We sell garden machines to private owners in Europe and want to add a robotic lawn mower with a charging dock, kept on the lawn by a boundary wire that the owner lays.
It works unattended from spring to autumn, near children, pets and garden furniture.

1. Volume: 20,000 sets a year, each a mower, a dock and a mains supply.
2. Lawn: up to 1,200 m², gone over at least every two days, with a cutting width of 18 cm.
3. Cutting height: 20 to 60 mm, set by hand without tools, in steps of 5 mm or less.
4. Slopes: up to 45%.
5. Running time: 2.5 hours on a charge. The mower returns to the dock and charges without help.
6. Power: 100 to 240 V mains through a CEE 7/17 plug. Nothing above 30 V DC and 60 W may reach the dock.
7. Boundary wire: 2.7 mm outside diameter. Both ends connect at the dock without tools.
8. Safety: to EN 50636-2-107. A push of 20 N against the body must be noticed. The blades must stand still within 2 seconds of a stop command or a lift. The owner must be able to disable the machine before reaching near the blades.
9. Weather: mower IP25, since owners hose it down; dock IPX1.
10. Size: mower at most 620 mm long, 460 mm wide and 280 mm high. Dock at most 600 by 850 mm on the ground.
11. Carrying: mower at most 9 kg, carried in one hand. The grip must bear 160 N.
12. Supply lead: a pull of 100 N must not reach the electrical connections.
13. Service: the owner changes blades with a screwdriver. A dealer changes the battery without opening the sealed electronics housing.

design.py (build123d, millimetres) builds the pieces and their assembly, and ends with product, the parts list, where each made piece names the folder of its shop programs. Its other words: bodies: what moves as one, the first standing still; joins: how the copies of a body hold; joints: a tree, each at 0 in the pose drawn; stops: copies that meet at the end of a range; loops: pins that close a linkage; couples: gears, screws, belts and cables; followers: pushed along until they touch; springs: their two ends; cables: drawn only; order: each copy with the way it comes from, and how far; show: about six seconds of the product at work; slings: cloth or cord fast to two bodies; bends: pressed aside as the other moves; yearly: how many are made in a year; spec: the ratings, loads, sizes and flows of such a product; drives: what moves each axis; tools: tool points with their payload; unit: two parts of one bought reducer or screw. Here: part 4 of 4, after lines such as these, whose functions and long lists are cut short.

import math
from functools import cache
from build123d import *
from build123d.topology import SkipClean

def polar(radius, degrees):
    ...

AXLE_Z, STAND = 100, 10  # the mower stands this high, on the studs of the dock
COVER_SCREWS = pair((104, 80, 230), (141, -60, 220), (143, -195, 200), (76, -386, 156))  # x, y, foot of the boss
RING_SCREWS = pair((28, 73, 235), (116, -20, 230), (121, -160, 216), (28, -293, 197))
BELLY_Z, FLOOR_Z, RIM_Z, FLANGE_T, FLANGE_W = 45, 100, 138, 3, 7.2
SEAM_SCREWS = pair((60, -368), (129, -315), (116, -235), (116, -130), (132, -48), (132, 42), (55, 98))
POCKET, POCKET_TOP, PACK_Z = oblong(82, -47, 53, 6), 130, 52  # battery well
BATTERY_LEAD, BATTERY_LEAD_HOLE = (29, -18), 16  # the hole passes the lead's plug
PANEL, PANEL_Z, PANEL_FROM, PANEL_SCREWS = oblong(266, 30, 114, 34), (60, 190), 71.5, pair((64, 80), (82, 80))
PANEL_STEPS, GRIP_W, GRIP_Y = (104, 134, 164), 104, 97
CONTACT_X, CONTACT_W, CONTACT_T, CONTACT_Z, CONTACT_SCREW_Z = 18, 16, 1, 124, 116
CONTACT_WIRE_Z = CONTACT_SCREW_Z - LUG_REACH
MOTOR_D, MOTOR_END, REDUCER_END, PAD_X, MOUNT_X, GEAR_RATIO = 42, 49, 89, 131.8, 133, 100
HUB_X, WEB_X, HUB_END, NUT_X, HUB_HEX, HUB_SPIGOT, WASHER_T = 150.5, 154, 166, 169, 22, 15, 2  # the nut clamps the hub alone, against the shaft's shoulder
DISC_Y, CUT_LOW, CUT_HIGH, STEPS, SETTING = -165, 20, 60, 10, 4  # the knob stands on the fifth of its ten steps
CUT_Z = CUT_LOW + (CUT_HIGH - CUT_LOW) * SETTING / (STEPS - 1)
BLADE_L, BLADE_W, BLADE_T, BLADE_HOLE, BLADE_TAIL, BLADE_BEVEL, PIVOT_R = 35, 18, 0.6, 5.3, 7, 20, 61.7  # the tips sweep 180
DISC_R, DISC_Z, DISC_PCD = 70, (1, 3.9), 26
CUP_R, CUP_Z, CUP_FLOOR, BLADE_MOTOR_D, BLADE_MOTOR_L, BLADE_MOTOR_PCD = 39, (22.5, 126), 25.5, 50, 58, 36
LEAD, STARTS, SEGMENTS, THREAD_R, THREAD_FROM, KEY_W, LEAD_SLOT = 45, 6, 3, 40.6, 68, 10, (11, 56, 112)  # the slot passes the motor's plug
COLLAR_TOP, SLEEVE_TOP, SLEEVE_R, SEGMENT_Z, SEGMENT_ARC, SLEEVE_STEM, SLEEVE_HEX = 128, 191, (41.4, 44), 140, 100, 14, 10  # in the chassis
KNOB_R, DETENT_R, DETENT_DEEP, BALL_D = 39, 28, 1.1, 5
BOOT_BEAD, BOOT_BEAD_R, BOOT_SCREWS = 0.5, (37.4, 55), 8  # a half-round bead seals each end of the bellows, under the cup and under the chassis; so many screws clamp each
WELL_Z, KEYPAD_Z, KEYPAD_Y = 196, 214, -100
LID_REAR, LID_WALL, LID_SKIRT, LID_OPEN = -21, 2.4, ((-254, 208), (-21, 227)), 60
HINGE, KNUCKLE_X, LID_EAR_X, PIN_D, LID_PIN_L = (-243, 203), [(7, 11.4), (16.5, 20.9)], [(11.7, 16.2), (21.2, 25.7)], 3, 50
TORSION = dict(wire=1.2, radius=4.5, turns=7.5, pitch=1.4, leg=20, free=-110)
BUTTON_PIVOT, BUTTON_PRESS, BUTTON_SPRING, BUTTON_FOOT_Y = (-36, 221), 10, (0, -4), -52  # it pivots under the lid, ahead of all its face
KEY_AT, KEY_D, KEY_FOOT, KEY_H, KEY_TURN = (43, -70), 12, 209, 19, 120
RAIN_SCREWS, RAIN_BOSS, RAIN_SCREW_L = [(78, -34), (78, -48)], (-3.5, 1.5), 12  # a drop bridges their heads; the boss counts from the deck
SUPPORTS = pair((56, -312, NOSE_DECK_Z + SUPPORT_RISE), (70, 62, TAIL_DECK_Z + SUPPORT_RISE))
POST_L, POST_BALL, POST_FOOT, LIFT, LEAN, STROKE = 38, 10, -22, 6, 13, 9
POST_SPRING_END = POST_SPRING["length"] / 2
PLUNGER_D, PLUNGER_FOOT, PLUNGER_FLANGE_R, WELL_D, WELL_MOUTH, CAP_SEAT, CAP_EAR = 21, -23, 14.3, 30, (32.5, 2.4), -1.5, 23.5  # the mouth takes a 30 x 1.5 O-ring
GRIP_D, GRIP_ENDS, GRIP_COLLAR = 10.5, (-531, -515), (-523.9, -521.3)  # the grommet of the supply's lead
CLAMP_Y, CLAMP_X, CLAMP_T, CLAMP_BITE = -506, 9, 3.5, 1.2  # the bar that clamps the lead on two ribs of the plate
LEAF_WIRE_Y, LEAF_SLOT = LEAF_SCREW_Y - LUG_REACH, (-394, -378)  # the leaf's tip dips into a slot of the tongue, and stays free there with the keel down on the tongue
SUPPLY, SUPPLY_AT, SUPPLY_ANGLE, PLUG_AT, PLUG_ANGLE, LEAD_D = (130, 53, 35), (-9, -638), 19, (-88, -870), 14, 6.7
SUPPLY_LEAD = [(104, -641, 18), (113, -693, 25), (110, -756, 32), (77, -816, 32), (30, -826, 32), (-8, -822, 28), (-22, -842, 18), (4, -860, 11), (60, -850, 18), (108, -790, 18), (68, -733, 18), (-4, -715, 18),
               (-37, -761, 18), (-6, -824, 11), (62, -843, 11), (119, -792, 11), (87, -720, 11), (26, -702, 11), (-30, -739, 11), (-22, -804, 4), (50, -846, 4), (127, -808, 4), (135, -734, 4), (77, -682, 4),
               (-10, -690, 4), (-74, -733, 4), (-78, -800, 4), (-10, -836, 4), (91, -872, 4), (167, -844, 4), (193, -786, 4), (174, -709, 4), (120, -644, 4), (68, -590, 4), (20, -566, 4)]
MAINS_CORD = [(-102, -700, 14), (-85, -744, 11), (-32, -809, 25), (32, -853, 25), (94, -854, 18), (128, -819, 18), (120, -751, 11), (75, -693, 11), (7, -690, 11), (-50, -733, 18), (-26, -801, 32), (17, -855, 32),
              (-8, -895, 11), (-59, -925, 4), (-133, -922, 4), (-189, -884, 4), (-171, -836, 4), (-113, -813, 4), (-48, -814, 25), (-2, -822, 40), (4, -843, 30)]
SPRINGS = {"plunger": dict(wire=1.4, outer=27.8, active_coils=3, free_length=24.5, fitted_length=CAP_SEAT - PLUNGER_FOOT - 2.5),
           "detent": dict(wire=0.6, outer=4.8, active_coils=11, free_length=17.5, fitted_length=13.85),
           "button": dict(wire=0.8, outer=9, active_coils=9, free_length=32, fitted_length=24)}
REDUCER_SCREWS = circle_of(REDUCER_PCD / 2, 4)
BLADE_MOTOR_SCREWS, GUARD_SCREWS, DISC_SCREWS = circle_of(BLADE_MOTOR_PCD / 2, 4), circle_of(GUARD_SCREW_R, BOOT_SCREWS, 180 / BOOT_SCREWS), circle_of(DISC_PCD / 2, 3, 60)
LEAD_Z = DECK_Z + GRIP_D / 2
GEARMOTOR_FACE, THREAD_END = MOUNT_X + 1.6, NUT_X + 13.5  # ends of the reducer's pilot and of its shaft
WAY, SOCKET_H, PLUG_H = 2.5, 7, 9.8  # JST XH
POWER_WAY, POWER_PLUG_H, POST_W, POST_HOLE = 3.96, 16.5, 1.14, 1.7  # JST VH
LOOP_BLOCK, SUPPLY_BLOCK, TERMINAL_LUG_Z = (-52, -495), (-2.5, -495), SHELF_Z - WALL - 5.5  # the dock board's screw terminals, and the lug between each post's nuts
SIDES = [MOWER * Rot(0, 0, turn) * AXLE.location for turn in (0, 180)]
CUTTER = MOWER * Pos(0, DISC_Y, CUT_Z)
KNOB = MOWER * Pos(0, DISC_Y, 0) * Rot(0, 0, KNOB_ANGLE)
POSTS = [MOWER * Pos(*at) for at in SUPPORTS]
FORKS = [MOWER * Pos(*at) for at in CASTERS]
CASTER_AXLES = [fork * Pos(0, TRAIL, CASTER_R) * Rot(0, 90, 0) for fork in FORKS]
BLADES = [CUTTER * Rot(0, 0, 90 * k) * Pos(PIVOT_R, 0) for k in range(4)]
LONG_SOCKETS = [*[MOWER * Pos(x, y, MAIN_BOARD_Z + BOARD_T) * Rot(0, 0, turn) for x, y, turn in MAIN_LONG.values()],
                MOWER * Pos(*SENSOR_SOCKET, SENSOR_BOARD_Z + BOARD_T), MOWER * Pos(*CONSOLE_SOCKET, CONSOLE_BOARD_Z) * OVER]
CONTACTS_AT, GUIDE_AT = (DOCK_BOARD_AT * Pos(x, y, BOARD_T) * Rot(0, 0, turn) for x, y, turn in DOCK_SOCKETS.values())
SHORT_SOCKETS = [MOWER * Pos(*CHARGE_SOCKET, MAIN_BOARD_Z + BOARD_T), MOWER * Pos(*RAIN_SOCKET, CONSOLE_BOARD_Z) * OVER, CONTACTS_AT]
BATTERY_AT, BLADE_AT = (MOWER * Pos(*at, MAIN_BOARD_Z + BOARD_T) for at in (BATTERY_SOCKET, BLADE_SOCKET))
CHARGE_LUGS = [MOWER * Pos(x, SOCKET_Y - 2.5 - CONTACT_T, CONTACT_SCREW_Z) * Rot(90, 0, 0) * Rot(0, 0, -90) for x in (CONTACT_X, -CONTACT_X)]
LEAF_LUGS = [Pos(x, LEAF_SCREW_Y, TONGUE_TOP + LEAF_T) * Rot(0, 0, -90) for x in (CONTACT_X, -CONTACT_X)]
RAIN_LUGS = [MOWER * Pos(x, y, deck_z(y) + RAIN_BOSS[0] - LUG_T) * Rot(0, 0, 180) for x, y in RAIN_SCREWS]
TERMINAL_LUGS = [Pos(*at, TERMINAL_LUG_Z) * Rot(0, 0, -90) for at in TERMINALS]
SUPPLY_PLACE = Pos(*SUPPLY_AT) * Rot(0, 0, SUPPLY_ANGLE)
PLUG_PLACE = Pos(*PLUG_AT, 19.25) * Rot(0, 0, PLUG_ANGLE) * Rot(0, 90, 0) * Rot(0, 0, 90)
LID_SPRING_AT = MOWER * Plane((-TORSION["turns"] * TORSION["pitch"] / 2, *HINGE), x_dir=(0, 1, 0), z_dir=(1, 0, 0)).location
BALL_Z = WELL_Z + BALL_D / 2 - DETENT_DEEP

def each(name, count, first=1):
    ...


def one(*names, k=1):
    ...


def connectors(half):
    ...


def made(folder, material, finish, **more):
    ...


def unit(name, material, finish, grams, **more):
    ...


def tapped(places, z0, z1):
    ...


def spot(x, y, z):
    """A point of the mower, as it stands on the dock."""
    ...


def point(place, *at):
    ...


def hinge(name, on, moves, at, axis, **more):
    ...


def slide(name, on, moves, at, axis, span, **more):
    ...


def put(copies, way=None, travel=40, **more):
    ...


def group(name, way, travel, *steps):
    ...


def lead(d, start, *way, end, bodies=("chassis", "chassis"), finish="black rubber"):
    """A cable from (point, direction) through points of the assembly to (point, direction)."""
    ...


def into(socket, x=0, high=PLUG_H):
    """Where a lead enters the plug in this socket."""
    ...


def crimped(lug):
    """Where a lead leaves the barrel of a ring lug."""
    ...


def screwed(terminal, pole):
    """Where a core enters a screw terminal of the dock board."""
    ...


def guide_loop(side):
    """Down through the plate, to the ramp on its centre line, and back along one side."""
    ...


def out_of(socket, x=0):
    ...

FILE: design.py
X, Y, Z, NX, NY, NZ = [1, 0, 0], [0, 1, 0], [0, 0, 1], [-1, 0, 0], [0, -1, 0], [0, 0, -1]
GREY, DARK, BLACK = "#4a4c4f plastic", "#343537 plastic", "#1d1d1f plastic"
GEARMOTOR = "brushless motor 42 mm, 24 V 20 W, with Hall sensors and planetary gearbox 100:1"
BLADE_MOTOR = "brushless motor 50 mm, 24 V 50 W, 2850 rpm, with Hall sensors"
CASTER_BEARING = "sealed ball bearing 608-2RS, 8 x 22 x 7"
TERMINAL = "insulated terminal post with screw cap, 11 x 19, M4 stud without nuts, 10 A"
MAINS_PLUG = "European mains plug CEE 7/17, 10 A, cord 2 x 1 mm2"
HANDS, OUTWARD = ("left", "right"), (X, NX)
CUT_TRAVEL = [CUT_LOW - CUT_Z, CUT_HIGH - CUT_Z]
KNOB_TRAVEL = [-360 * CUT_TRAVEL[1] / LEAD, -360 * CUT_TRAVEL[0] / LEAD]
LEAN_JOINTS = [f"post {k}" for k in range(1, 5)]
BLADE_MOTOR_TOP = CUT_Z + CUP_FLOOR + BLADE_MOTOR_L
POLES, SHEATH_END = ((1, "red rubber"), (-1, "black rubber")), (0, -478, 39)  # plus lies on +x; the supply's two cores leave their sheath here

product = {
    "name": "Robotic lawn mower with charging dock",
    "yearly": 20000,
    "pieces": {
        "Shell": made("shell", "PP", GREY),
        "Top cover": made("top_cover", "ASA", "#f7a900 plastic"),
        "Console ring": made("ring", "ASA", GREY),
        "Window surround": made("window_surround", "PP", DARK),
        "Post socket": made("post_socket", "rubber EPDM", "black rubber"),
        "Post": made("post", "PA6-GF30", "white plastic"),
        "Post spring": made("post_spring", "stainless spring steel 301", "stainless steel"),
        "Plunger": made("plunger", "PA6", "white plastic"),
        "Plunger spring": made("plunger_spring", "stainless steel 304", "stainless steel"),
        "Support cap": made("support_cap", "acetal (POM)", BLACK),
        "Post bellows": made("post_boot", "rubber EPDM", "black rubber"),
        "Lower chassis": made("lower_chassis", "PP-GF30", DARK),
        "Upper chassis": made("upper_chassis", "PC-ABS", BLACK),
        "Body gasket": made("body_gasket", "silicone", "white rubber"),
        "Rear panel": made("rear_panel", "PP", DARK),
        "Battery pad": made("battery_pad", "foam", "black foam"),
        "Hatch gasket": made("hatch_gasket", "foam", "black foam"),
        "Battery hatch": made("battery_hatch", "PP-GF30", DARK),
        "Charge socket": made("charge_socket", "PA6-GF30", BLACK),
        "Charge contact": made("charge_contact", "brass C260", "nickel"),
        "Main board": made("main_board", "FR4", "green plastic"),
        "Sensor board": made("sensor_board", "FR4", "green plastic"),
        "Console board": made("console_board", "FR4", "green plastic"),
        "Keypad": made("keypad", "silicone", "light grey rubber"),
        "Safety key": made("safety_key", "ABS", "orange plastic"),
        "Lid": made("lid", "ASA", "#111113 plastic"),
        "Lid spring": made("lid_spring", "stainless spring steel 301", "stainless steel"),
        "Stop button": made("stop_button", "ASA", "#d0202a plastic"),
        "Button spring": made("button_spring", "stainless steel 304", "stainless steel"),
        "Motor mount": made("motor_mount", "PA6-GF30", BLACK),
        "Mount gasket": made("mount_gasket", "rubber EPDM", "black rubber"),
        "Wheel hub": made("wheel_hub", "sintered stainless steel", "steel"),
        "Drive wheel": made("wheel", "PP", DARK),
        "Tyre": made("tyre", "TPE", "black rubber"),
        "Wheel cap": made("wheel_cap", "ASA", DARK),
        "Caster fork": made("caster_fork", "PA6-GF30", BLACK),
        "Caster stem": made("caster_stem", "stainless steel 304", "stainless steel"),
        "Caster wheel": made("caster_wheel", "PP", DARK),
        "Caster axle": made("caster_axle", "stainless steel 304", "stainless steel"),
        "Motor cup": made("motor_cup", "PA6-GF30", BLACK),
        "Motor bellows": made("motor_bellows", "rubber EPDM", "black rubber"),
        "Bellows ring": made("bellows_ring", "PP-GF30", DARK),
        "Guard": made("guard", "PP", DARK),
        "Disc hub": made("disc_hub", "aluminium 6061-T6", "aluminium"),
        "Cutting disc": made("disc", "PA6-GF30", BLACK),
        "Blade": made("blade", "stainless steel 420", "stainless steel"),
        "Height sleeve": made("height_sleeve", "acetal (POM)", "white plastic"),
        "Height knob": made("height_knob", "ABS", "grey plastic"),
        "Detent spring": made("detent_spring", "stainless steel 304", "stainless steel"),
        "Dock plate": made("dock_plate", "PP", DARK),
        "Dock tower": made("dock_tower", "ASA", DARK),
        "Dock hood": made("dock_hood", "ASA", "#3c3d40 plastic"),
        "Dock tongue": made("dock_tongue", "PA6", "light grey plastic"),
        "Dock contact": made("dock_contact", "phosphor bronze", "nickel", flexible=True),
        "Cord grip": made("cord_grip", "rubber EPDM", "black rubber"),
        "Cord clamp": made("cord_clamp", "PA6-GF30", "white plastic"),
        "Dock board": made("dock_board", "FR4", "green plastic"),
        "Gearmotor case": unit(GEARMOTOR, "steel", "steel", 300, threads=tapped(REDUCER_SCREWS, MOUNT_X, MOUNT_X - 8)),
        "Gearmotor rotor": unit(GEARMOTOR, "steel", "blackened steel", 60),
        "Gearmotor output": unit(GEARMOTOR, "steel", "steel", 170, threads=[{"male": True, "d": 8, "pitch": 1.25, "from": [0, 0, THREAD_END], "to": [0, 0, NUT_X - 1]}]),
        "Blade motor case": unit(BLADE_MOTOR, "steel", "steel", 300, threads=tapped(BLADE_MOTOR_SCREWS, CUP_FLOOR, CUP_FLOOR + 8.5)),
        "Blade motor rotor": unit(BLADE_MOTOR, "steel", "blackened steel", 130, threads=tapped([(0, 0)], 2, 12)),
        "Battery": unit("lithium-ion battery pack 25.2 V 5 Ah, 14 cells 18650, with protection board, fuse, thermistor and 3-way JST VH socket", "plastic", "#2f5fa8 plastic", 720),
        "Power supply": unit("inline power supply 100-240 V AC to 30 V DC 2 A, 60 W, constant current and voltage, IP67, class II, with fuse", "plastic", "#55585c plastic", 330),
        "Mains plug": unit(MAINS_PLUG, "pvc", "black plastic", 45),
        "Mains pins": unit(MAINS_PLUG, "brass, nickel plated", "nickel", 6),
        "Shaft seal": unit("rotary shaft seal 12 x 22 x 7, type A, nbr", "rubber", "black rubber", 4.6),
        "Lid pin": unit("knurled hinge pin 3 x 50, stainless", "stainless steel", "stainless steel", 2.8),
        "Spring sleeve": unit("spacer sleeve 3.2 x 7 x 13, nylon", "PA6", "black plastic", 0.45),
        "Button pin": unit("knurled hinge pin 3 x 14, stainless", "stainless steel", "stainless steel", 0.8),
        "Light pipe": unit("light pipe 5 x 12, diffusing head, polycarbonate", "PC", "clear", 0.3),
        "Terminal post": unit(TERMINAL, "brass, nickel plated", "nickel", 4.2, threads=[{"male": True, "d": 4, "pitch": 0.7, "from": [0, 0, -18], "to": [0, 0, -2]}]),
        "Terminal cap": unit(TERMINAL, "PA6", "black plastic", 1.3),
        "Terminal washer": unit("insulating washer 4.1 x 11 x 1.5, nylon", "PA6", "black plastic", 0.14),
        "Wire seal": unit("single-wire seal for a 3.5 hole and a 2 mm lead, silicone", "silicone", "blue rubber", 0.1),
        "Vent membrane": unit("self-adhesive acoustic vent 14 mm, ePTFE membrane on a polyester carrier, IP67, water entry over 30 kPa", "PET", "black plastic", 0.05),
        **{name + " screw": unit("pan head sealing screw M4 x 10, stainless, with seal under the head and thread lock", "stainless steel", "stainless steel", 1.8,
                                 threads=[{"male": True, "d": 4, "pitch": 0.7, "from": [0, 0, 0], "to": [0, 0, -10]}]) for name in ("Gearmotor", "Blade motor")},
        # Fitted dry into a nylon-insert nut, since the upper chassis is of PC-ABS
        "Rain screw": unit("pan head sealing screw M4 x 12, stainless, with seal under the head", "stainless steel", "stainless steel", 2,
                           threads=[{"male": True, "d": 4, "pitch": 0.7, "from": [0, 0, 0], "to": [0, 0, -RAIN_SCREW_L]}]),
        "Caster bearing inner": unit(CASTER_BEARING, "steel", "steel", 4),
        "Caster bearing outer": unit(CASTER_BEARING, "steel", "steel", 8),
        "Bearing spacer": unit("spacer sleeve 8.2 x 12 x 14, aluminium", "aluminium", "aluminium", 2.3),
        "Blade screw": unit("shoulder screw M4 x 6.5, stainless, with thread lock", "stainless steel", "stainless steel", 1.4, threads=[{"male": True, "d": 4, "pitch": 0.7, "from": [0, 0, -DISC_Z[0]], "to": [0, 0, -6.5]}]),
        "Long socket": unit("board connector JST XH, 8 ways, 3 A", "PA6", "white plastic", 0.8),
        "Long plug": unit("crimp plug JST XH, 8 ways, 3 A", "PA6", "white plastic", 0.9),
        "Short socket": unit("board connector JST XH, 4 ways, 3 A", "PA6", "white plastic", 0.4),
        "Short plug": unit("crimp plug JST XH, 4 ways, 3 A", "PA6", "white plastic", 0.5),
        "Guide socket": unit("board connector JST XH, 5 ways, 3 A", "PA6", "white plastic", 0.5),
        "Guide plug": unit("crimp plug JST XH, 5 ways, 3 A", "PA6", "white plastic", 0.6),
        "Battery socket": unit("board connector JST VH, 3 ways, 10 A", "PA6", "white plastic", 0.9),
        "Battery plug": unit("crimp plug JST VH, 3 ways, 10 A", "PA6", "white plastic", 1.4),
        "Blade socket": unit("board connector JST VH, 8 ways, 10 A", "PA6", "white plastic", 2.4),
        "Blade plug": unit("crimp plug JST VH, 8 ways, 10 A", "PA6", "white plastic", 3.7),
        "Ring lug": unit("crimp ring terminal M4, bent 90 degrees, 0.5-1.5 mm2", "brass, tinned", "nickel", 0.8),
        "Wheel washer": unit("large or penny washer ISO7093 M8, 24 x 2, zinc steel", "steel", "zinc steel", 6.2),
        "Hub washer": unit("heavy washer DIN7349 M4, 12 x 1.6, stainless", "stainless steel", "stainless steel", 1.2),
        "Dock contact screw": {"bought": "TAPPING 3.9x9.5"},
        **{name: {"bought": "TAPPING 3.9x16"} for name in ("Tower screw", "Seam screw")},
        **{name + " screw": {"bought": "TAPPING 3.9x13"} for name in ("Hood", "Tongue", "Panel", "Hatch", "Charge", "Mount", "Bellows", "Guard", "Knob")},
        **{name + " screw": {"bought": "TAPPING 2.9x9.5"} for name in ("Cord", "Dock board", "Cover", "Ring", "Support", "Main board", "Sensor board", "Console board")},
        "Disc screw": {"bought": "ISO7045 M4x8", "finish": "stainless steel"},  # this, the end screw and the set screw are fitted with thread lock
        "Hub end screw": {"bought": "ISO7045 M4x10", "finish": "stainless steel"},
        **{name + " magnet": {"bought": "MAGNET 5x5"} for name in ("Post", "Key", "Button")},
        "Lid magnet": {"bought": "MAGNET 8x5"},
        "Cover magnet": {"bought": "MAGNET 12x6"},
        **{"Wheel bearing " + ring: {"bought": "BEARING 6801"} for ring in ("inner", "outer")},
        **{name + " clip": {"bought": "DIN6799 7", "finish": "stainless steel"} for name in ("Stem", "Axle")},
        "Wheel nut": {"bought": "ISO7040 M8"},
        "Hub set screw": {"bought": "ISO4026 M4x6", "finish": "stainless steel"},
        "Terminal nut": {"bought": "ISO4032 M4", "finish": "nickel"},
        "Rain nut": {"bought": "ISO10511 M4", "finish": "nickel"},
        "Blade insert": {"bought": "INSERT M4x6"},
        "Stem seal": {"bought": "ORING 14x2"},
        "Well seal": {"bought": "ORING 30x1.5"},
        "Motor seal": {"bought": "ORING 22x1.5"},
        "Detent ball": {"bought": "BALL 5"},
    },
    "bodies": {
        "dock": ["Dock plate-1"],
        "chassis": [*one("Lower chassis", "Upper chassis", "Body gasket", "Rear panel", "Battery", "Battery pad", "Hatch gasket", "Battery hatch", "Charge socket", "Main board", "Sensor board", "Console board",
                         "Keypad", "Vent membrane", "Lid pin", "Spring sleeve", "Lid spring", "Button spring", "Bellows ring", "Stem seal", "Battery socket", "Battery plug", "Blade socket", "Blade plug"),
                    *[copy for name in ("Wire seal", "Charge contact", "Charge screw", "Rain screw", "Rain nut", "Button pin", "Gearmotor case", "Motor mount", "Mount gasket", "Wheel bearing outer", "Shaft seal") for copy in each(name, 2)],
                    *[copy for name in ("Panel screw", "Hatch screw", "Main board screw", "Sensor board screw", "Console board screw", "Plunger spring", "Support cap", "Well seal", "Post bellows", "Caster bearing outer") for copy in each(name, 4)],
                    *each("Seam screw", len(SEAM_SCREWS)), *each("Bellows screw", BOOT_SCREWS), *each("Support screw", 8), *each("Gearmotor screw", 8), *each("Mount screw", 8),
                    *each("Long socket", 6), *each("Long plug", 6), *each("Short socket", 2), *each("Short plug", 2), *each("Ring lug", 4, 5), "Battery plug-2"],
        **{f"{hand} wheel": one("Gearmotor output", "Wheel bearing inner", "Wheel hub", "Drive wheel", "Tyre", "Wheel washer", "Wheel nut", "Wheel cap", k=k) for k, hand in enumerate(HANDS, 1)},
        **{f"{hand} rotor": one("Gearmotor rotor", k=k) for k, hand in enumerate(HANDS, 1)},
        **{f"{hand} fork": [*one("Caster fork", "Caster stem", "Stem clip", "Bearing spacer", "Caster axle", "Axle clip", k=k), *each("Caster bearing inner", 2, 2 * k - 1)] for k, hand in enumerate(HANDS, 1)},
        **{f"{hand} caster": one("Caster wheel", k=k) for k, hand in enumerate(HANDS, 1)},
        "cutter": [*one("Motor cup", "Motor seal", "Blade motor case", "Guard", "Motor bellows"), *each("Blade motor screw", 4), *each("Guard screw", BOOT_SCREWS)],
        "disc": [*one("Blade motor rotor", "Disc hub", "Hub set screw", "Hub washer", "Hub end screw", "Cutting disc"), *each("Disc screw", 3), *each("Blade insert", 4), *each("Blade screw", 4)],
        **{f"blade {k}": one("Blade", k=k) for k in range(1, 5)},
        "knob": one("Height sleeve", "Height knob", "Knob screw", "Detent spring"),
        "detent": ["Detent ball-1"],
        "lid": one("Lid", "Lid magnet"),
        "button": one("Stop button", "Button magnet"),
        "key": one("Safety key", "Key magnet"),
        "plungers": each("Plunger", 4),
        **{f"{name} spring": one("Post spring", k=k) for k, name in enumerate(LEAN_JOINTS, 1)},
        **{name: one("Post", "Post magnet", k=k) for k, name in enumerate(LEAN_JOINTS, 1)},
        "cover": [*one("Shell", "Top cover", "Console ring", "Window surround", "Cover magnet"), *each("Cover screw", len(COVER_SCREWS)), *each("Ring screw", len(RING_SCREWS)), *each("Post socket", 4)],
    },
    "joins": [
        ["Window surround-1", "Shell-1", "snap"], ["Cover magnet-1", "Shell-1", "press"], *[[*one("Wheel cap", "Drive wheel", k=k), "snap"] for k in (1, 2)],
        *[[f"{name} magnet-1", piece, "glue"] for name, piece in (("Key", "Safety key-1"), ("Lid", "Lid-1"), ("Button", "Stop button-1"))], *[[*one("Post magnet", "Post", k=k), "glue"] for k in range(1, 5)],
        ["Light pipe-1", "Dock tower-1", "glue"], ["Vent membrane-1", "Upper chassis-1", "glue"], ["Battery pad-1", "Battery-1", "glue"],
        *[[*one("Tyre", "Drive wheel", k=k), "overmould"] for k in (1, 2)],
        # Knurled. The inserts go in hot
        *[[pin, "Upper chassis-1", "press"] for pin in ("Lid pin-1", *each("Button pin", 2))], *[[*one(pin, "Caster fork", k=k), "press"] for k in (1, 2) for pin in ("Caster stem", "Caster axle")],
        *[[insert, "Cutting disc-1", "press"] for insert in each("Blade insert", 4)],
        *[[*one("Post spring", "Post", k=k), "press"] for k in range(1, 5)], ["Detent spring-1", "Height knob-1", "press"],
        # Rubber, squeezed or stretched behind a bead, lip or barb
        *[[socket, "Shell-1", "press"] for socket in each("Post socket", 4)], *[[*one("Post bellows", "Support cap", k=k), "press"] for k in range(1, 5)],
        *[[seal, "Lower chassis-1", "press"] for seal in each("Wire seal", 2)],
        # A moulded seat grips lightly; shoulders, the stem's collar and clip, and the wheel's shaft keep the bearings in place
        *[[ring, "Lower chassis-1", "press"] for ring in each("Caster bearing outer", 4)],
        *[[*one(a, b, k=k), "press"] for k in (1, 2) for a, b in (("Wheel bearing outer", "Motor mount"), ("Shaft seal", "Motor mount"))],
        # Anaerobic retaining compound of medium strength, so that a gearmotor can be drawn out again
        *[[*one("Wheel bearing inner", "Gearmotor output", k=k), "glue"] for k in (1, 2)],
        *[[socket, f"{board} board-1", "solder"] for socket, board in zip(connectors("socket"), ["Main"] * 4 + ["Sensor", "Console", "Main", "Console", "Dock", "Dock", "Main", "Main"])],
        # The plugs hold by their contacts and a friction latch, and come out by hand
        *[[plug, socket, "press"] for plug, socket in zip(connectors("plug"), connectors("socket"))], ["Battery plug-2", "Battery-1", "press"],
    ],
    "joints": [
        slide("travel", "dock", "chassis", spot(0, 0, 0), Y, [0, 600], loose=True),
        *[hinge(f"{hand} wheel", "chassis", f"{hand} wheel", point(side, 0, 0, HUB_X), X) for hand, side in zip(HANDS, SIDES)],
        *[hinge(f"{hand} rotor", "chassis", f"{hand} rotor", point(side, 0, 0, REDUCER_END), X) for hand, side in zip(HANDS, SIDES)],
        *[hinge(f"{hand} swivel", "chassis", f"{hand} fork", point(at, 0, 0, FLOOR_Z), Z) for hand, at in zip(HANDS, FORKS)],
        *[hinge(f"{hand} caster", f"{hand} fork", f"{hand} caster", point(at, 0, 0, 0), X) for hand, at in zip(HANDS, CASTER_AXLES)],
        hinge("knob", "chassis", "knob", spot(0, DISC_Y, WELL_Z), Z, range=KNOB_TRAVEL, holds_by=["Detent ball-1", "Upper chassis-1"]),
        slide("detent", "knob", "detent", point(KNOB, DETENT_R, 0, BALL_Z), Z, [0, DETENT_DEEP]),
        slide("height", "chassis", "cutter", spot(0, DISC_Y, FLOOR_Z), Z, CUT_TRAVEL),
        hinge("disc", "cutter", "disc", point(CUTTER, 0, 0, CUP_FLOOR), Z),
        *[hinge(f"blade {k}", "disc", f"blade {k}", point(at, 0, 0, BLADE_T / 2), Z) for k, at in enumerate(BLADES, 1)],
        hinge("stop", "chassis", "button", spot(0, *BUTTON_PIVOT), NX, range=[0, BUTTON_PRESS]),
        hinge("lid", "chassis", "lid", spot(0, *HINGE), X, range=[0, LID_OPEN], after={"stop": BUTTON_PRESS}),
        slide("key", "chassis", "key", spot(*KEY_AT, KEY_FOOT), Z, [0, 14], comes_out=True, holds_by="hand", after={"stop": BUTTON_PRESS, "lid": LID_OPEN}),
        slide("lift", "chassis", "plungers", spot(*SUPPORTS[0]), Z, [0, LIFT]),
        # A post's spring bends any way: sideways, and fore and aft
        *[hinge(joint, on, moves, spot(*at), axis, range=[-LEAN, LEAN], flexes=f"Post spring-{k}") for k, (name, at) in enumerate(zip(LEAN_JOINTS, SUPPORTS), 1)
          for joint, on, moves, axis in ((f"{name} sideways", "plungers", f"{name} spring", Y), (name, f"{name} spring", name, X))],
        {"name": "cover", "type": "ball", "on": "post 1", "moves": "cover", "at": point(POSTS[0], 0, 0, POST_L), "axis": Z, "range": [-LEAN, LEAN]},
    ],
    "loops": [{"between": ["cover", name], "type": "ball", "at": point(at, 0, 0, POST_L)} for name, at in zip(LEAN_JOINTS[1:], POSTS[1:])],
    "couples": [
        *[{"follows": f"{hand} wheel", "drive": "travel", "between": [f"Tyre-{k}", "Dock plate-1"], "friction": True} for k, hand in enumerate(HANDS, 1)],
        *[{"follows": f"{hand} rotor", "drive": f"{hand} wheel", "ratio": GEAR_RATIO, "between": one("Gearmotor rotor", "Gearmotor output", k=k), "unit": True} for k, hand in enumerate(HANDS, 1)],
        {"follows": "height", "drive": "knob", "ratio": -LEAD / 360, "between": ["Motor cup-1", "Height sleeve-1"], "starts": STARTS},
    ],
    "followers": [{"joint": "detent", "between": ["Detent ball-1", "Upper chassis-1"], "toward": -1}],
    "stops": [
        *[{"joint": "knob", "at": end, "between": ["Height knob-1", "Upper chassis-1"]} for end in KNOB_TRAVEL],
        *[{"joint": "stop", "at": end, "between": ["Stop button-1", "Upper chassis-1"]} for end in (0, BUTTON_PRESS)],
        {"joint": "lid", "at": LID_OPEN, "between": ["Lid-1", "Upper chassis-1"]}, {"joint": "key", "at": 0, "between": ["Safety key-1", "Upper chassis-1"]},
        {"joint": "lift", "at": 0, "between": ["Plunger-1", "Upper chassis-1"]}, {"joint": "lift", "at": LIFT, "between": ["Plunger-1", "Support cap-1"]},
    ],
    "springs": [
        *[{"copy": f"Plunger spring-{k}", "from": ["plungers", point(at, 0, 0, PLUNGER_FOOT + 2.5)], "to": ["chassis", point(at, 0, 0, CAP_SEAT)]} for k, at in enumerate(POSTS, 1)],
        *[{"copy": f"Post spring-{k}", "from": ["plungers", point(at, 0, 0, -POST_SPRING_END)], "to": [name, point(at, 0, 0, POST_SPRING_END)]} for k, (name, at) in enumerate(zip(LEAN_JOINTS, POSTS), 1)],
        {"copy": "Detent spring-1", "from": ["detent", point(KNOB, DETENT_R, 0, WELL_Z + 17 - SPRINGS["detent"]["fitted_length"])], "to": ["knob", point(KNOB, DETENT_R, 0, WELL_Z + 17)]},
        {"copy": "Button spring-1", "from": ["chassis", spot(*BUTTON_SPRING, KEYPAD_Z)], "to": ["button", spot(*BUTTON_SPRING, KEYPAD_Z + SPRINGS["button"]["fitted_length"])]},
        {"copy": "Lid spring-1", "from": ["lid", point(LID_SPRING_AT, TORSION["leg"], TORSION["radius"], -1)], "to": ["chassis", point(LID_SPRING_AT, TORSION["leg"], -TORSION["radius"], TORSION["turns"] * TORSION["pitch"] + 1)]},
    ],
    "slings": [["Motor bellows-1", "chassis", "cutter"], *[[f"Post bellows-{k}", "chassis", name] for k, name in enumerate(LEAN_JOINTS, 1)]],
    "bends": [one("Dock contact", "Charge contact", k=k) for k in (1, 2)],
    "drives": [
        *[{"joint": f"{hand} wheel", "by": one("Gearmotor case", "Gearmotor rotor", k=k), "rated": 3.5, "peak": 7, "speed": 210} for k, hand in enumerate(HANDS, 1)],
        {"joint": "disc", "by": one("Blade motor case", "Blade motor rotor"), "rated": 0.17, "peak": 0.21, "speed": 17100},
    ],
    "tools": [{"on": "Cutting disc-1", "at": point(CUTTER, 0, 0, 0), "payload_kg": 0}],
    # Rails
    #   mains 230 V 1.2 A: plug, cord, supply.  30 V 2 A: supply, its clamped lead, dock board (fuse, two loop drivers, an input for the boundary wire's current, lamp), two leads, dock contacts (plus on +x), charge contacts, two leads, main board.
    #   There a diode, a shunt and a regulator charge the pack at 2 A up to 29.2 V; the controller reads the dock's voltage, the current and the pack's thermistor.
    #   25.2 V 7.2 A peak: pack, battery lead, main board, 10 A fuse.  Motor rail 25.2 V: through a soft-start switch and the safety relay K1 to the three bridges; dropped, K1 lays it on the brake resistor.
    #   5 V 0.5 A and 3.3 V 0.2 A: regulators on the main board, fed by the dock, or by the pack while the safety key is in.
    # Loads and inputs
    #   left and right wheel motors, 1 A (2 A peak), with Hall sensors: bridges U1 and U2, one eight-core lead each.  Blade motor, 2.6 A (3.2 A peak), with Hall sensors: bridge U3, an eight-core lead with slack.
    #   The controller commutates from the Hall sensors; the bridges bear 8 A, limit the current, and brake in work; after a stop the brake resistor halts the disc in 1.4 s.
    #   Rear cover sensors, tilt sensor, radio and buzzer: on the main board.  Front cover sensors and both boundary coils: sensor board, its lead along the right wall.
    #   A third Hall sensor there reads the cover's magnet, of either pole; without its field the controller keeps relay and soft-start switch open.
    #   The garden's boundary wire, which the owner lays, comes in under the hood and ends on the two binding posts; a lead joins each to the dock board.
    #   Two guide loops under the dock's plate carry a signal of their own; the mower straddles their common middle run with its two coils, and so comes up the centre line.
    #   Keys, lamps and rain screws: console board, console lead.  Stop: the button frees the lid, whose reed switch lies in series with the key's and with the coil of K1; a Hall sensor reads the button too.
    #   The controller reads the reed switches and the motor rail, and opens the soft-start switch as a second channel.
    "cables": [
        lead(4, (spot(*BATTERY_LEAD, PACK_Z + 55), Z), spot(*BATTERY_LEAD, 131), spot(27, -2, 145), spot(12, 26, 145), spot(-12, 24, 145), spot(-16, -4, 145), spot(6, -28, 145), spot(18, -48, 148),
             spot(18, -65, 160), spot(18, -67, 181), spot(17, -52, 191), end=into(BATTERY_AT, high=POWER_PLUG_H), finish="red rubber"),  # its loop lets the pack come out of the well
        *[lead(4, (spot(side * MOTOR_END, 0, AXLE_Z + 14), [-0.6 * side, 0, 0.8]), spot(side * 45.9, 0, 122), spot(side * 52, 1, 135), spot(side * 72, 4, 142), spot(side * 96, 9, 154), spot(side * 95, 14, 176), spot(side * 70, 16, 186), end=into(socket))
          for side, socket in zip((1, -1), LONG_SOCKETS)],
        lead(4, (spot(0, DISC_Y - 17, BLADE_MOTOR_TOP), Z), spot(0, DISC_Y - 2, BLADE_MOTOR_TOP + 19), spot(0, DISC_Y + 22, BLADE_MOTOR_TOP + 8), spot(0, DISC_Y + 44, 119), spot(-20, -92, 116), spot(-42, -84, 135),
             spot(-30, -78, 170), spot(-14, -53, 191), end=into(BLADE_AT, high=POWER_PLUG_H), bodies=("cutter", "chassis")),
        lead(3.2, out_of(LONG_SOCKETS[4]), spot(-2, -298, 141), spot(-28, -267, 135), spot(-88, -232, 122), spot(-92, -165, 120), spot(-88, -105, 128), spot(-66, -72, 170), spot(-57, -51, 182),
             end=into(LONG_SOCKETS[2]), finish="grey rubber"),

        *[lead(2, crimped(lug), spot(side * CONTACT_X, -352, CONTACT_WIRE_Z), spot(side * CONTACT_X, -336, CONTACT_WIRE_Z), spot(8 + side * 6, -295, 108), spot(50, -266 - 2 * side, 117),
               spot(88 + 2 * side, -228, 120), spot(92 + 2 * side, -165, 120), spot(88 + 2 * side, -105, 128), spot(62 + 2 * side, -70, 168), spot(53 + 2 * side, -49, 179), end=into(SHORT_SOCKETS[0], side * WAY), finish=finish)
          for lug, (side, finish) in zip(CHARGE_LUGS, POLES)],
        lead(3.2, out_of(LONG_SOCKETS[5]), spot(-12, -20, 180), spot(-38, -16, 184), spot(-42, 10, 189), spot(-18, 16, 191), spot(18, 8, 190), spot(38, 16, 187), spot(26, 28, 185), spot(8, 30, 181),
             end=into(LONG_SOCKETS[3]), finish="grey rubber"),  # its loop lets the upper chassis be lifted
        *[lead(1.2, crimped(lug), spot(64, y + 4, 180), spot(50, -18 - 5 * k, 183), spot(32, -9 - 2 * k, 184), end=into(SHORT_SOCKETS[1], (2 * k - 1) * WAY), finish="white rubber")
          for k, (lug, (_, y)) in enumerate(zip(RAIN_LUGS, RAIN_SCREWS))],
        *[lead(2, crimped(lug), [side * CONTACT_X, LEAF_WIRE_Y, 114], [side * CONTACT_X, LEAF_WIRE_Y, 108], [side * 16, -452.4, 97], [side * 14, -452.2, 87], [side * 10, -458, 70], [side * 5, -471, 69],
               end=into(CONTACTS_AT, side * WAY), bodies=("dock", "dock"), finish=finish) for lug, (side, finish) in zip(LEAF_LUGS, POLES)],
        *[lead(1.6, crimped(lug), *way, end=screwed(LOOP_BLOCK, pole), bodies=("dock", "dock"), finish="white rubber")
          for pole, (lug, way) in enumerate(zip(TERMINAL_LUGS, ([(78, -482, 88), (74, -502, 86), (61, -509, 87)], [(-78, -483, 91), (-70, -495, 98), (-40, -498, 101), (20, -505, 100), (38, -509, 92)])))],
        guide_loop(1), guide_loop(-1),
        lead(LEAD_D, (point(SUPPLY_PLACE, SUPPLY[0] / 2 + 17, 0, SUPPLY[2] / 2), [*polar(1, SUPPLY_ANGLE), 0]), *SUPPLY_LEAD, *[(0, y, LEAD_Z) for y in (-545, *GRIP_ENDS, CLAMP_Y, CLAMP_Y + 5)],
             (0, -485, 21), end=(SHEATH_END, Z), bodies=("dock", "dock")),
        *[lead(2, (SHEATH_END, Z), (side * 2, -486, 54), (side * 2.5, -504, 70), (side * 2.5, -508, 82), end=screwed(SUPPLY_BLOCK, pole), bodies=("dock", "dock"), finish=finish) for pole, (side, finish) in enumerate(POLES)],
        lead(LEAD_D, (point(SUPPLY_PLACE, -SUPPLY[0] / 2 - 17, 0, SUPPLY[2] / 2), [*polar(-1, SUPPLY_ANGLE), 0]), *MAINS_CORD, end=(point(PLUG_PLACE, 0, 0, 62), [*polar(-1, PLUG_ANGLE), 0]), bodies=("dock", "dock")),
    ],
    "order": [
        put("Dock plate-1"), put("Cord clamp-1", Z), put(each("Cord screw", 2), Z),
        *group("tower", Z, 40, put("Dock tower-1"), put("Light pipe-1", Z), put("Cord grip-1", NZ),
               *[put(one("Terminal post", "Terminal cap", k=k), Z) for k in (1, 2)], put(each("Terminal washer", 2), NZ, 110),
               put(each("Terminal nut", 2), NZ, 110), put(each("Ring lug", 2), NZ, 110), put(each("Terminal nut", 2, 3), NZ, 110),
               *group("tongue", Z, 30, put("Dock tongue-1"), put(each("Dock contact", 2), Z), put(each("Ring lug", 2, 3), Z), put(each("Dock contact screw", 2), Z)), put(each("Tongue screw", 4), NZ, 130),
               *group("dock board", NZ, 110, put("Dock board-1"), put(["Short socket-3", "Guide socket-1"], NZ)), put(each("Dock board screw", 4), NZ, 110), put(["Short plug-3", "Guide plug-1"], NZ, 100)),
        put(each("Tower screw", 4), NZ), put("Dock hood-1", Z, 270), *[put(f"Hood screw-{k}", way) for k, way in enumerate(OUTWARD, 1)],
        put("Power supply-1", Z), put(one("Mains plug", "Mains pins"), Z),
        *group("mower", Y, 750,
               put("Lower chassis-1"),
               *[put(one("Caster bearing inner", "Caster bearing outer", k=k), NZ) for k in (1, 3)], put(each("Bearing spacer", 2), Z),
               *[put(one("Caster bearing inner", "Caster bearing outer", k=k), Z) for k in (2, 4)],
               *[step for k, hand in enumerate(HANDS, 1) for step in (
                   *group(f"{hand} caster", NZ, 60, put(f"Caster fork-{k}"), put(f"Caster stem-{k}", Z), put(f"Caster wheel-{k}", NX, 60), put(f"Caster axle-{k}", NX, 70), put(f"Axle clip-{k}", NZ, 15)),
                   put(f"Stem clip-{k}", path=[[0, 14, 0], [0, 14, 30]]),
                   # the bearing is pressed into the bare mount by its outer ring; the shaft slides through it and is wiped, and the seal follows over its shoulder
                   *group(f"{hand} drive", OUTWARD[k - 1], 110, put(f"Motor mount-{k}"), put(one("Wheel bearing inner", "Wheel bearing outer", k=k), OUTWARD[k - 1], 20),
                          put(one("Gearmotor case", "Gearmotor rotor", "Gearmotor output", k=k), OUTWARD[2 - k], 70), put(each("Gearmotor screw", 4, 4 * k - 3), OUTWARD[k - 1]), put(f"Shaft seal-{k}", OUTWARD[k - 1], 50),
                          put(f"Mount gasket-{k}", OUTWARD[2 - k], 100)),
                   put(each("Mount screw", 4, 4 * k - 3), OUTWARD[k - 1]))],
               *group("cup", Z, 110, put("Motor cup-1"), put("Motor seal-1", Z, 130), put(one("Blade motor case", "Blade motor rotor"), Z, 130), put(each("Blade motor screw", 4), NZ)),
               put("Height sleeve-1", Z, 45, lead=LEAD, at=spot(0, DISC_Y, SEGMENT_Z)),
               put("Motor bellows-1", NZ, 70), put("Bellows ring-1", NZ, 70), put(each("Bellows screw", BOOT_SCREWS), NZ), put("Guard-1", NZ, 50), put(each("Guard screw", BOOT_SCREWS), NZ),
               *group("hub", NZ, 40, put("Disc hub-1"), put("Hub set screw-1", X, 20)), put("Hub washer-1", NZ), put("Hub end screw-1", NZ),
               *group("disc", NZ, 30, put("Cutting disc-1"), put(each("Blade insert", 4), NZ), put(each("Blade", 4), NZ), put(each("Blade screw", 4), NZ)), put(each("Disc screw", 3), NZ),
               put(each("Wire seal", 2), NY), put("Charge socket-1", NY), put(each("Charge contact", 2), NY), put(each("Ring lug", 2, 5), NY, 50), put(each("Charge screw", 2), NY, 50),
               *group("sensor board", Z, 40, put("Sensor board-1"), put("Long socket-5", Z)), put(each("Sensor board screw", 4), Z),
               *group("main board", Z, 30, put("Main board-1"), put(each("Long socket", 4) + one("Short socket", "Battery socket", "Blade socket"), Z)), put(each("Main board screw", 4), Z),
               put(each("Long plug", 5) + one("Short plug", "Battery plug", "Blade plug"), Z), put("Body gasket-1", Z, 70),
               *group("upper chassis", Z, 90, put("Upper chassis-1"), put("Vent membrane-1", NZ, 60), put("Keypad-1", NZ, 90),
                      put(each("Rain screw", 2), Z), put(each("Ring lug", 2, 7), NZ, 70), put(each("Rain nut", 2), NZ, 70),
                      *group("console board", NZ, 90, put("Console board-1"), put(["Long socket-6", "Short socket-2"], NZ)), put(each("Console board screw", 4), NZ, 90), put(["Long plug-6", "Short plug-2"], NZ, 80),
                      *[step for k in range(1, 5) for step in (
                          *group(f"support {k}", Z, 40, put(f"Post-{k}"), put(f"Post magnet-{k}", NZ), put(f"Post spring-{k}", NZ), put(f"Plunger-{k}", NZ), put(f"Plunger spring-{k}", Z, 70),
                                 *group(f"cap {k}", Z, 70, put(f"Support cap-{k}"), put(f"Well seal-{k}", NZ, 20))),
                          put(each("Support screw", 2, 2 * k - 1), Z), put(f"Post bellows-{k}", Z, 50))]),
               put(each("Seam screw", len(SEAM_SCREWS)), Z, 80), put("Stem seal-1", Z),
               put("Detent ball-1", Z), *group("knob", Z, 40, put("Height knob-1"), put("Detent spring-1", NZ)), put("Knob screw-1", Z),
               *group("key", Z, 30, put("Safety key-1"), put("Key magnet-1", NZ)),
               put("Button spring-1", Z), *group("button", Z, 40, put("Stop button-1"), put("Button magnet-1", NZ)), *[put(f"Button pin-{k}", way) for k, way in enumerate(OUTWARD, 1)],
               *group("lid spring", Z, 40, put("Lid spring-1"), put("Spring sleeve-1", X)), {"group": "lid", "steps": [put("Lid-1"), put("Lid magnet-1", NZ)]},
               put("@lid", path=[[0, -3.5, 0], [0, -3.5, 50]]), put("Lid pin-1", X, 120),
               put("Rear panel-1", Y, 60), put(each("Panel screw", 4), NZ, 70),
               *group("pack", NZ, 100, put("Battery-1"), put("Battery plug-2", Z), put("Battery pad-1", Z)), *group("hatch", NZ, 40, put("Battery hatch-1"), put("Hatch gasket-1", Z)), put(each("Hatch screw", 4), NZ),
               *[step for k, way in enumerate(OUTWARD, 1) for step in (
                   put(f"Wheel hub-{k}", way), *group(f"wheel {k}", way, 50, put(f"Drive wheel-{k}"), put(f"Tyre-{k}", way, 50)), put(f"Wheel washer-{k}", way), put(f"Wheel nut-{k}", way), put(f"Wheel cap-{k}", way))],
               *group("cover", Z, 230, put("Shell-1"), put("Top cover-1", Z, 160), put(each("Cover screw", len(COVER_SCREWS)), NZ, 220), put("Console ring-1", Z, 60), put(each("Ring screw", len(RING_SCREWS)), NZ, 220),
                      put("Window surround-1", NY), put("Cover magnet-1", NZ, 220), put(each("Post socket", 4), NZ, 220))),
    ],
    "show": [
        {"move": {"stop": BUTTON_PRESS}, "seconds": 0.3}, {"move": {"lid": LID_OPEN}, "seconds": 0.6}, {"move": {"knob": KNOB_TRAVEL[0]}, "seconds": 0.9},
        {"move": {"lid": 0}, "seconds": 0.5}, {"move": {"stop": 0}, "seconds": 0.2},
        {"move": {"left swivel": 180, "right swivel": -180, "travel": 60}, "seconds": 0.6},
        {"move": {"travel": 560, "left caster": 720, "right caster": 720, "disc": 1440}, "seconds": 1.8, "steady": True},
        {"move": {"left swivel": 0, "right swivel": 0, "travel": 500, "disc": 2160}, "seconds": 0.6},
        {"move": {"travel": 0, "left caster": 1440, "right caster": 1440, "disc": 3600}, "seconds": 1.8, "steady": True},
    ],
    "spec": {"grams": 10400, "volts": 30, "watts": 60, "ip": 25, "run_hours": 2.5,  # the mower's 8.0 kg; dock and supply are estimated
             "loads": [{"on": "Rear panel-1", "newtons": 160, "way": Y, "at": spot(0, GRIP_Y + 1, PANEL_Z[0] + 8)}]},  # carried by its handle, at twice its weight
}
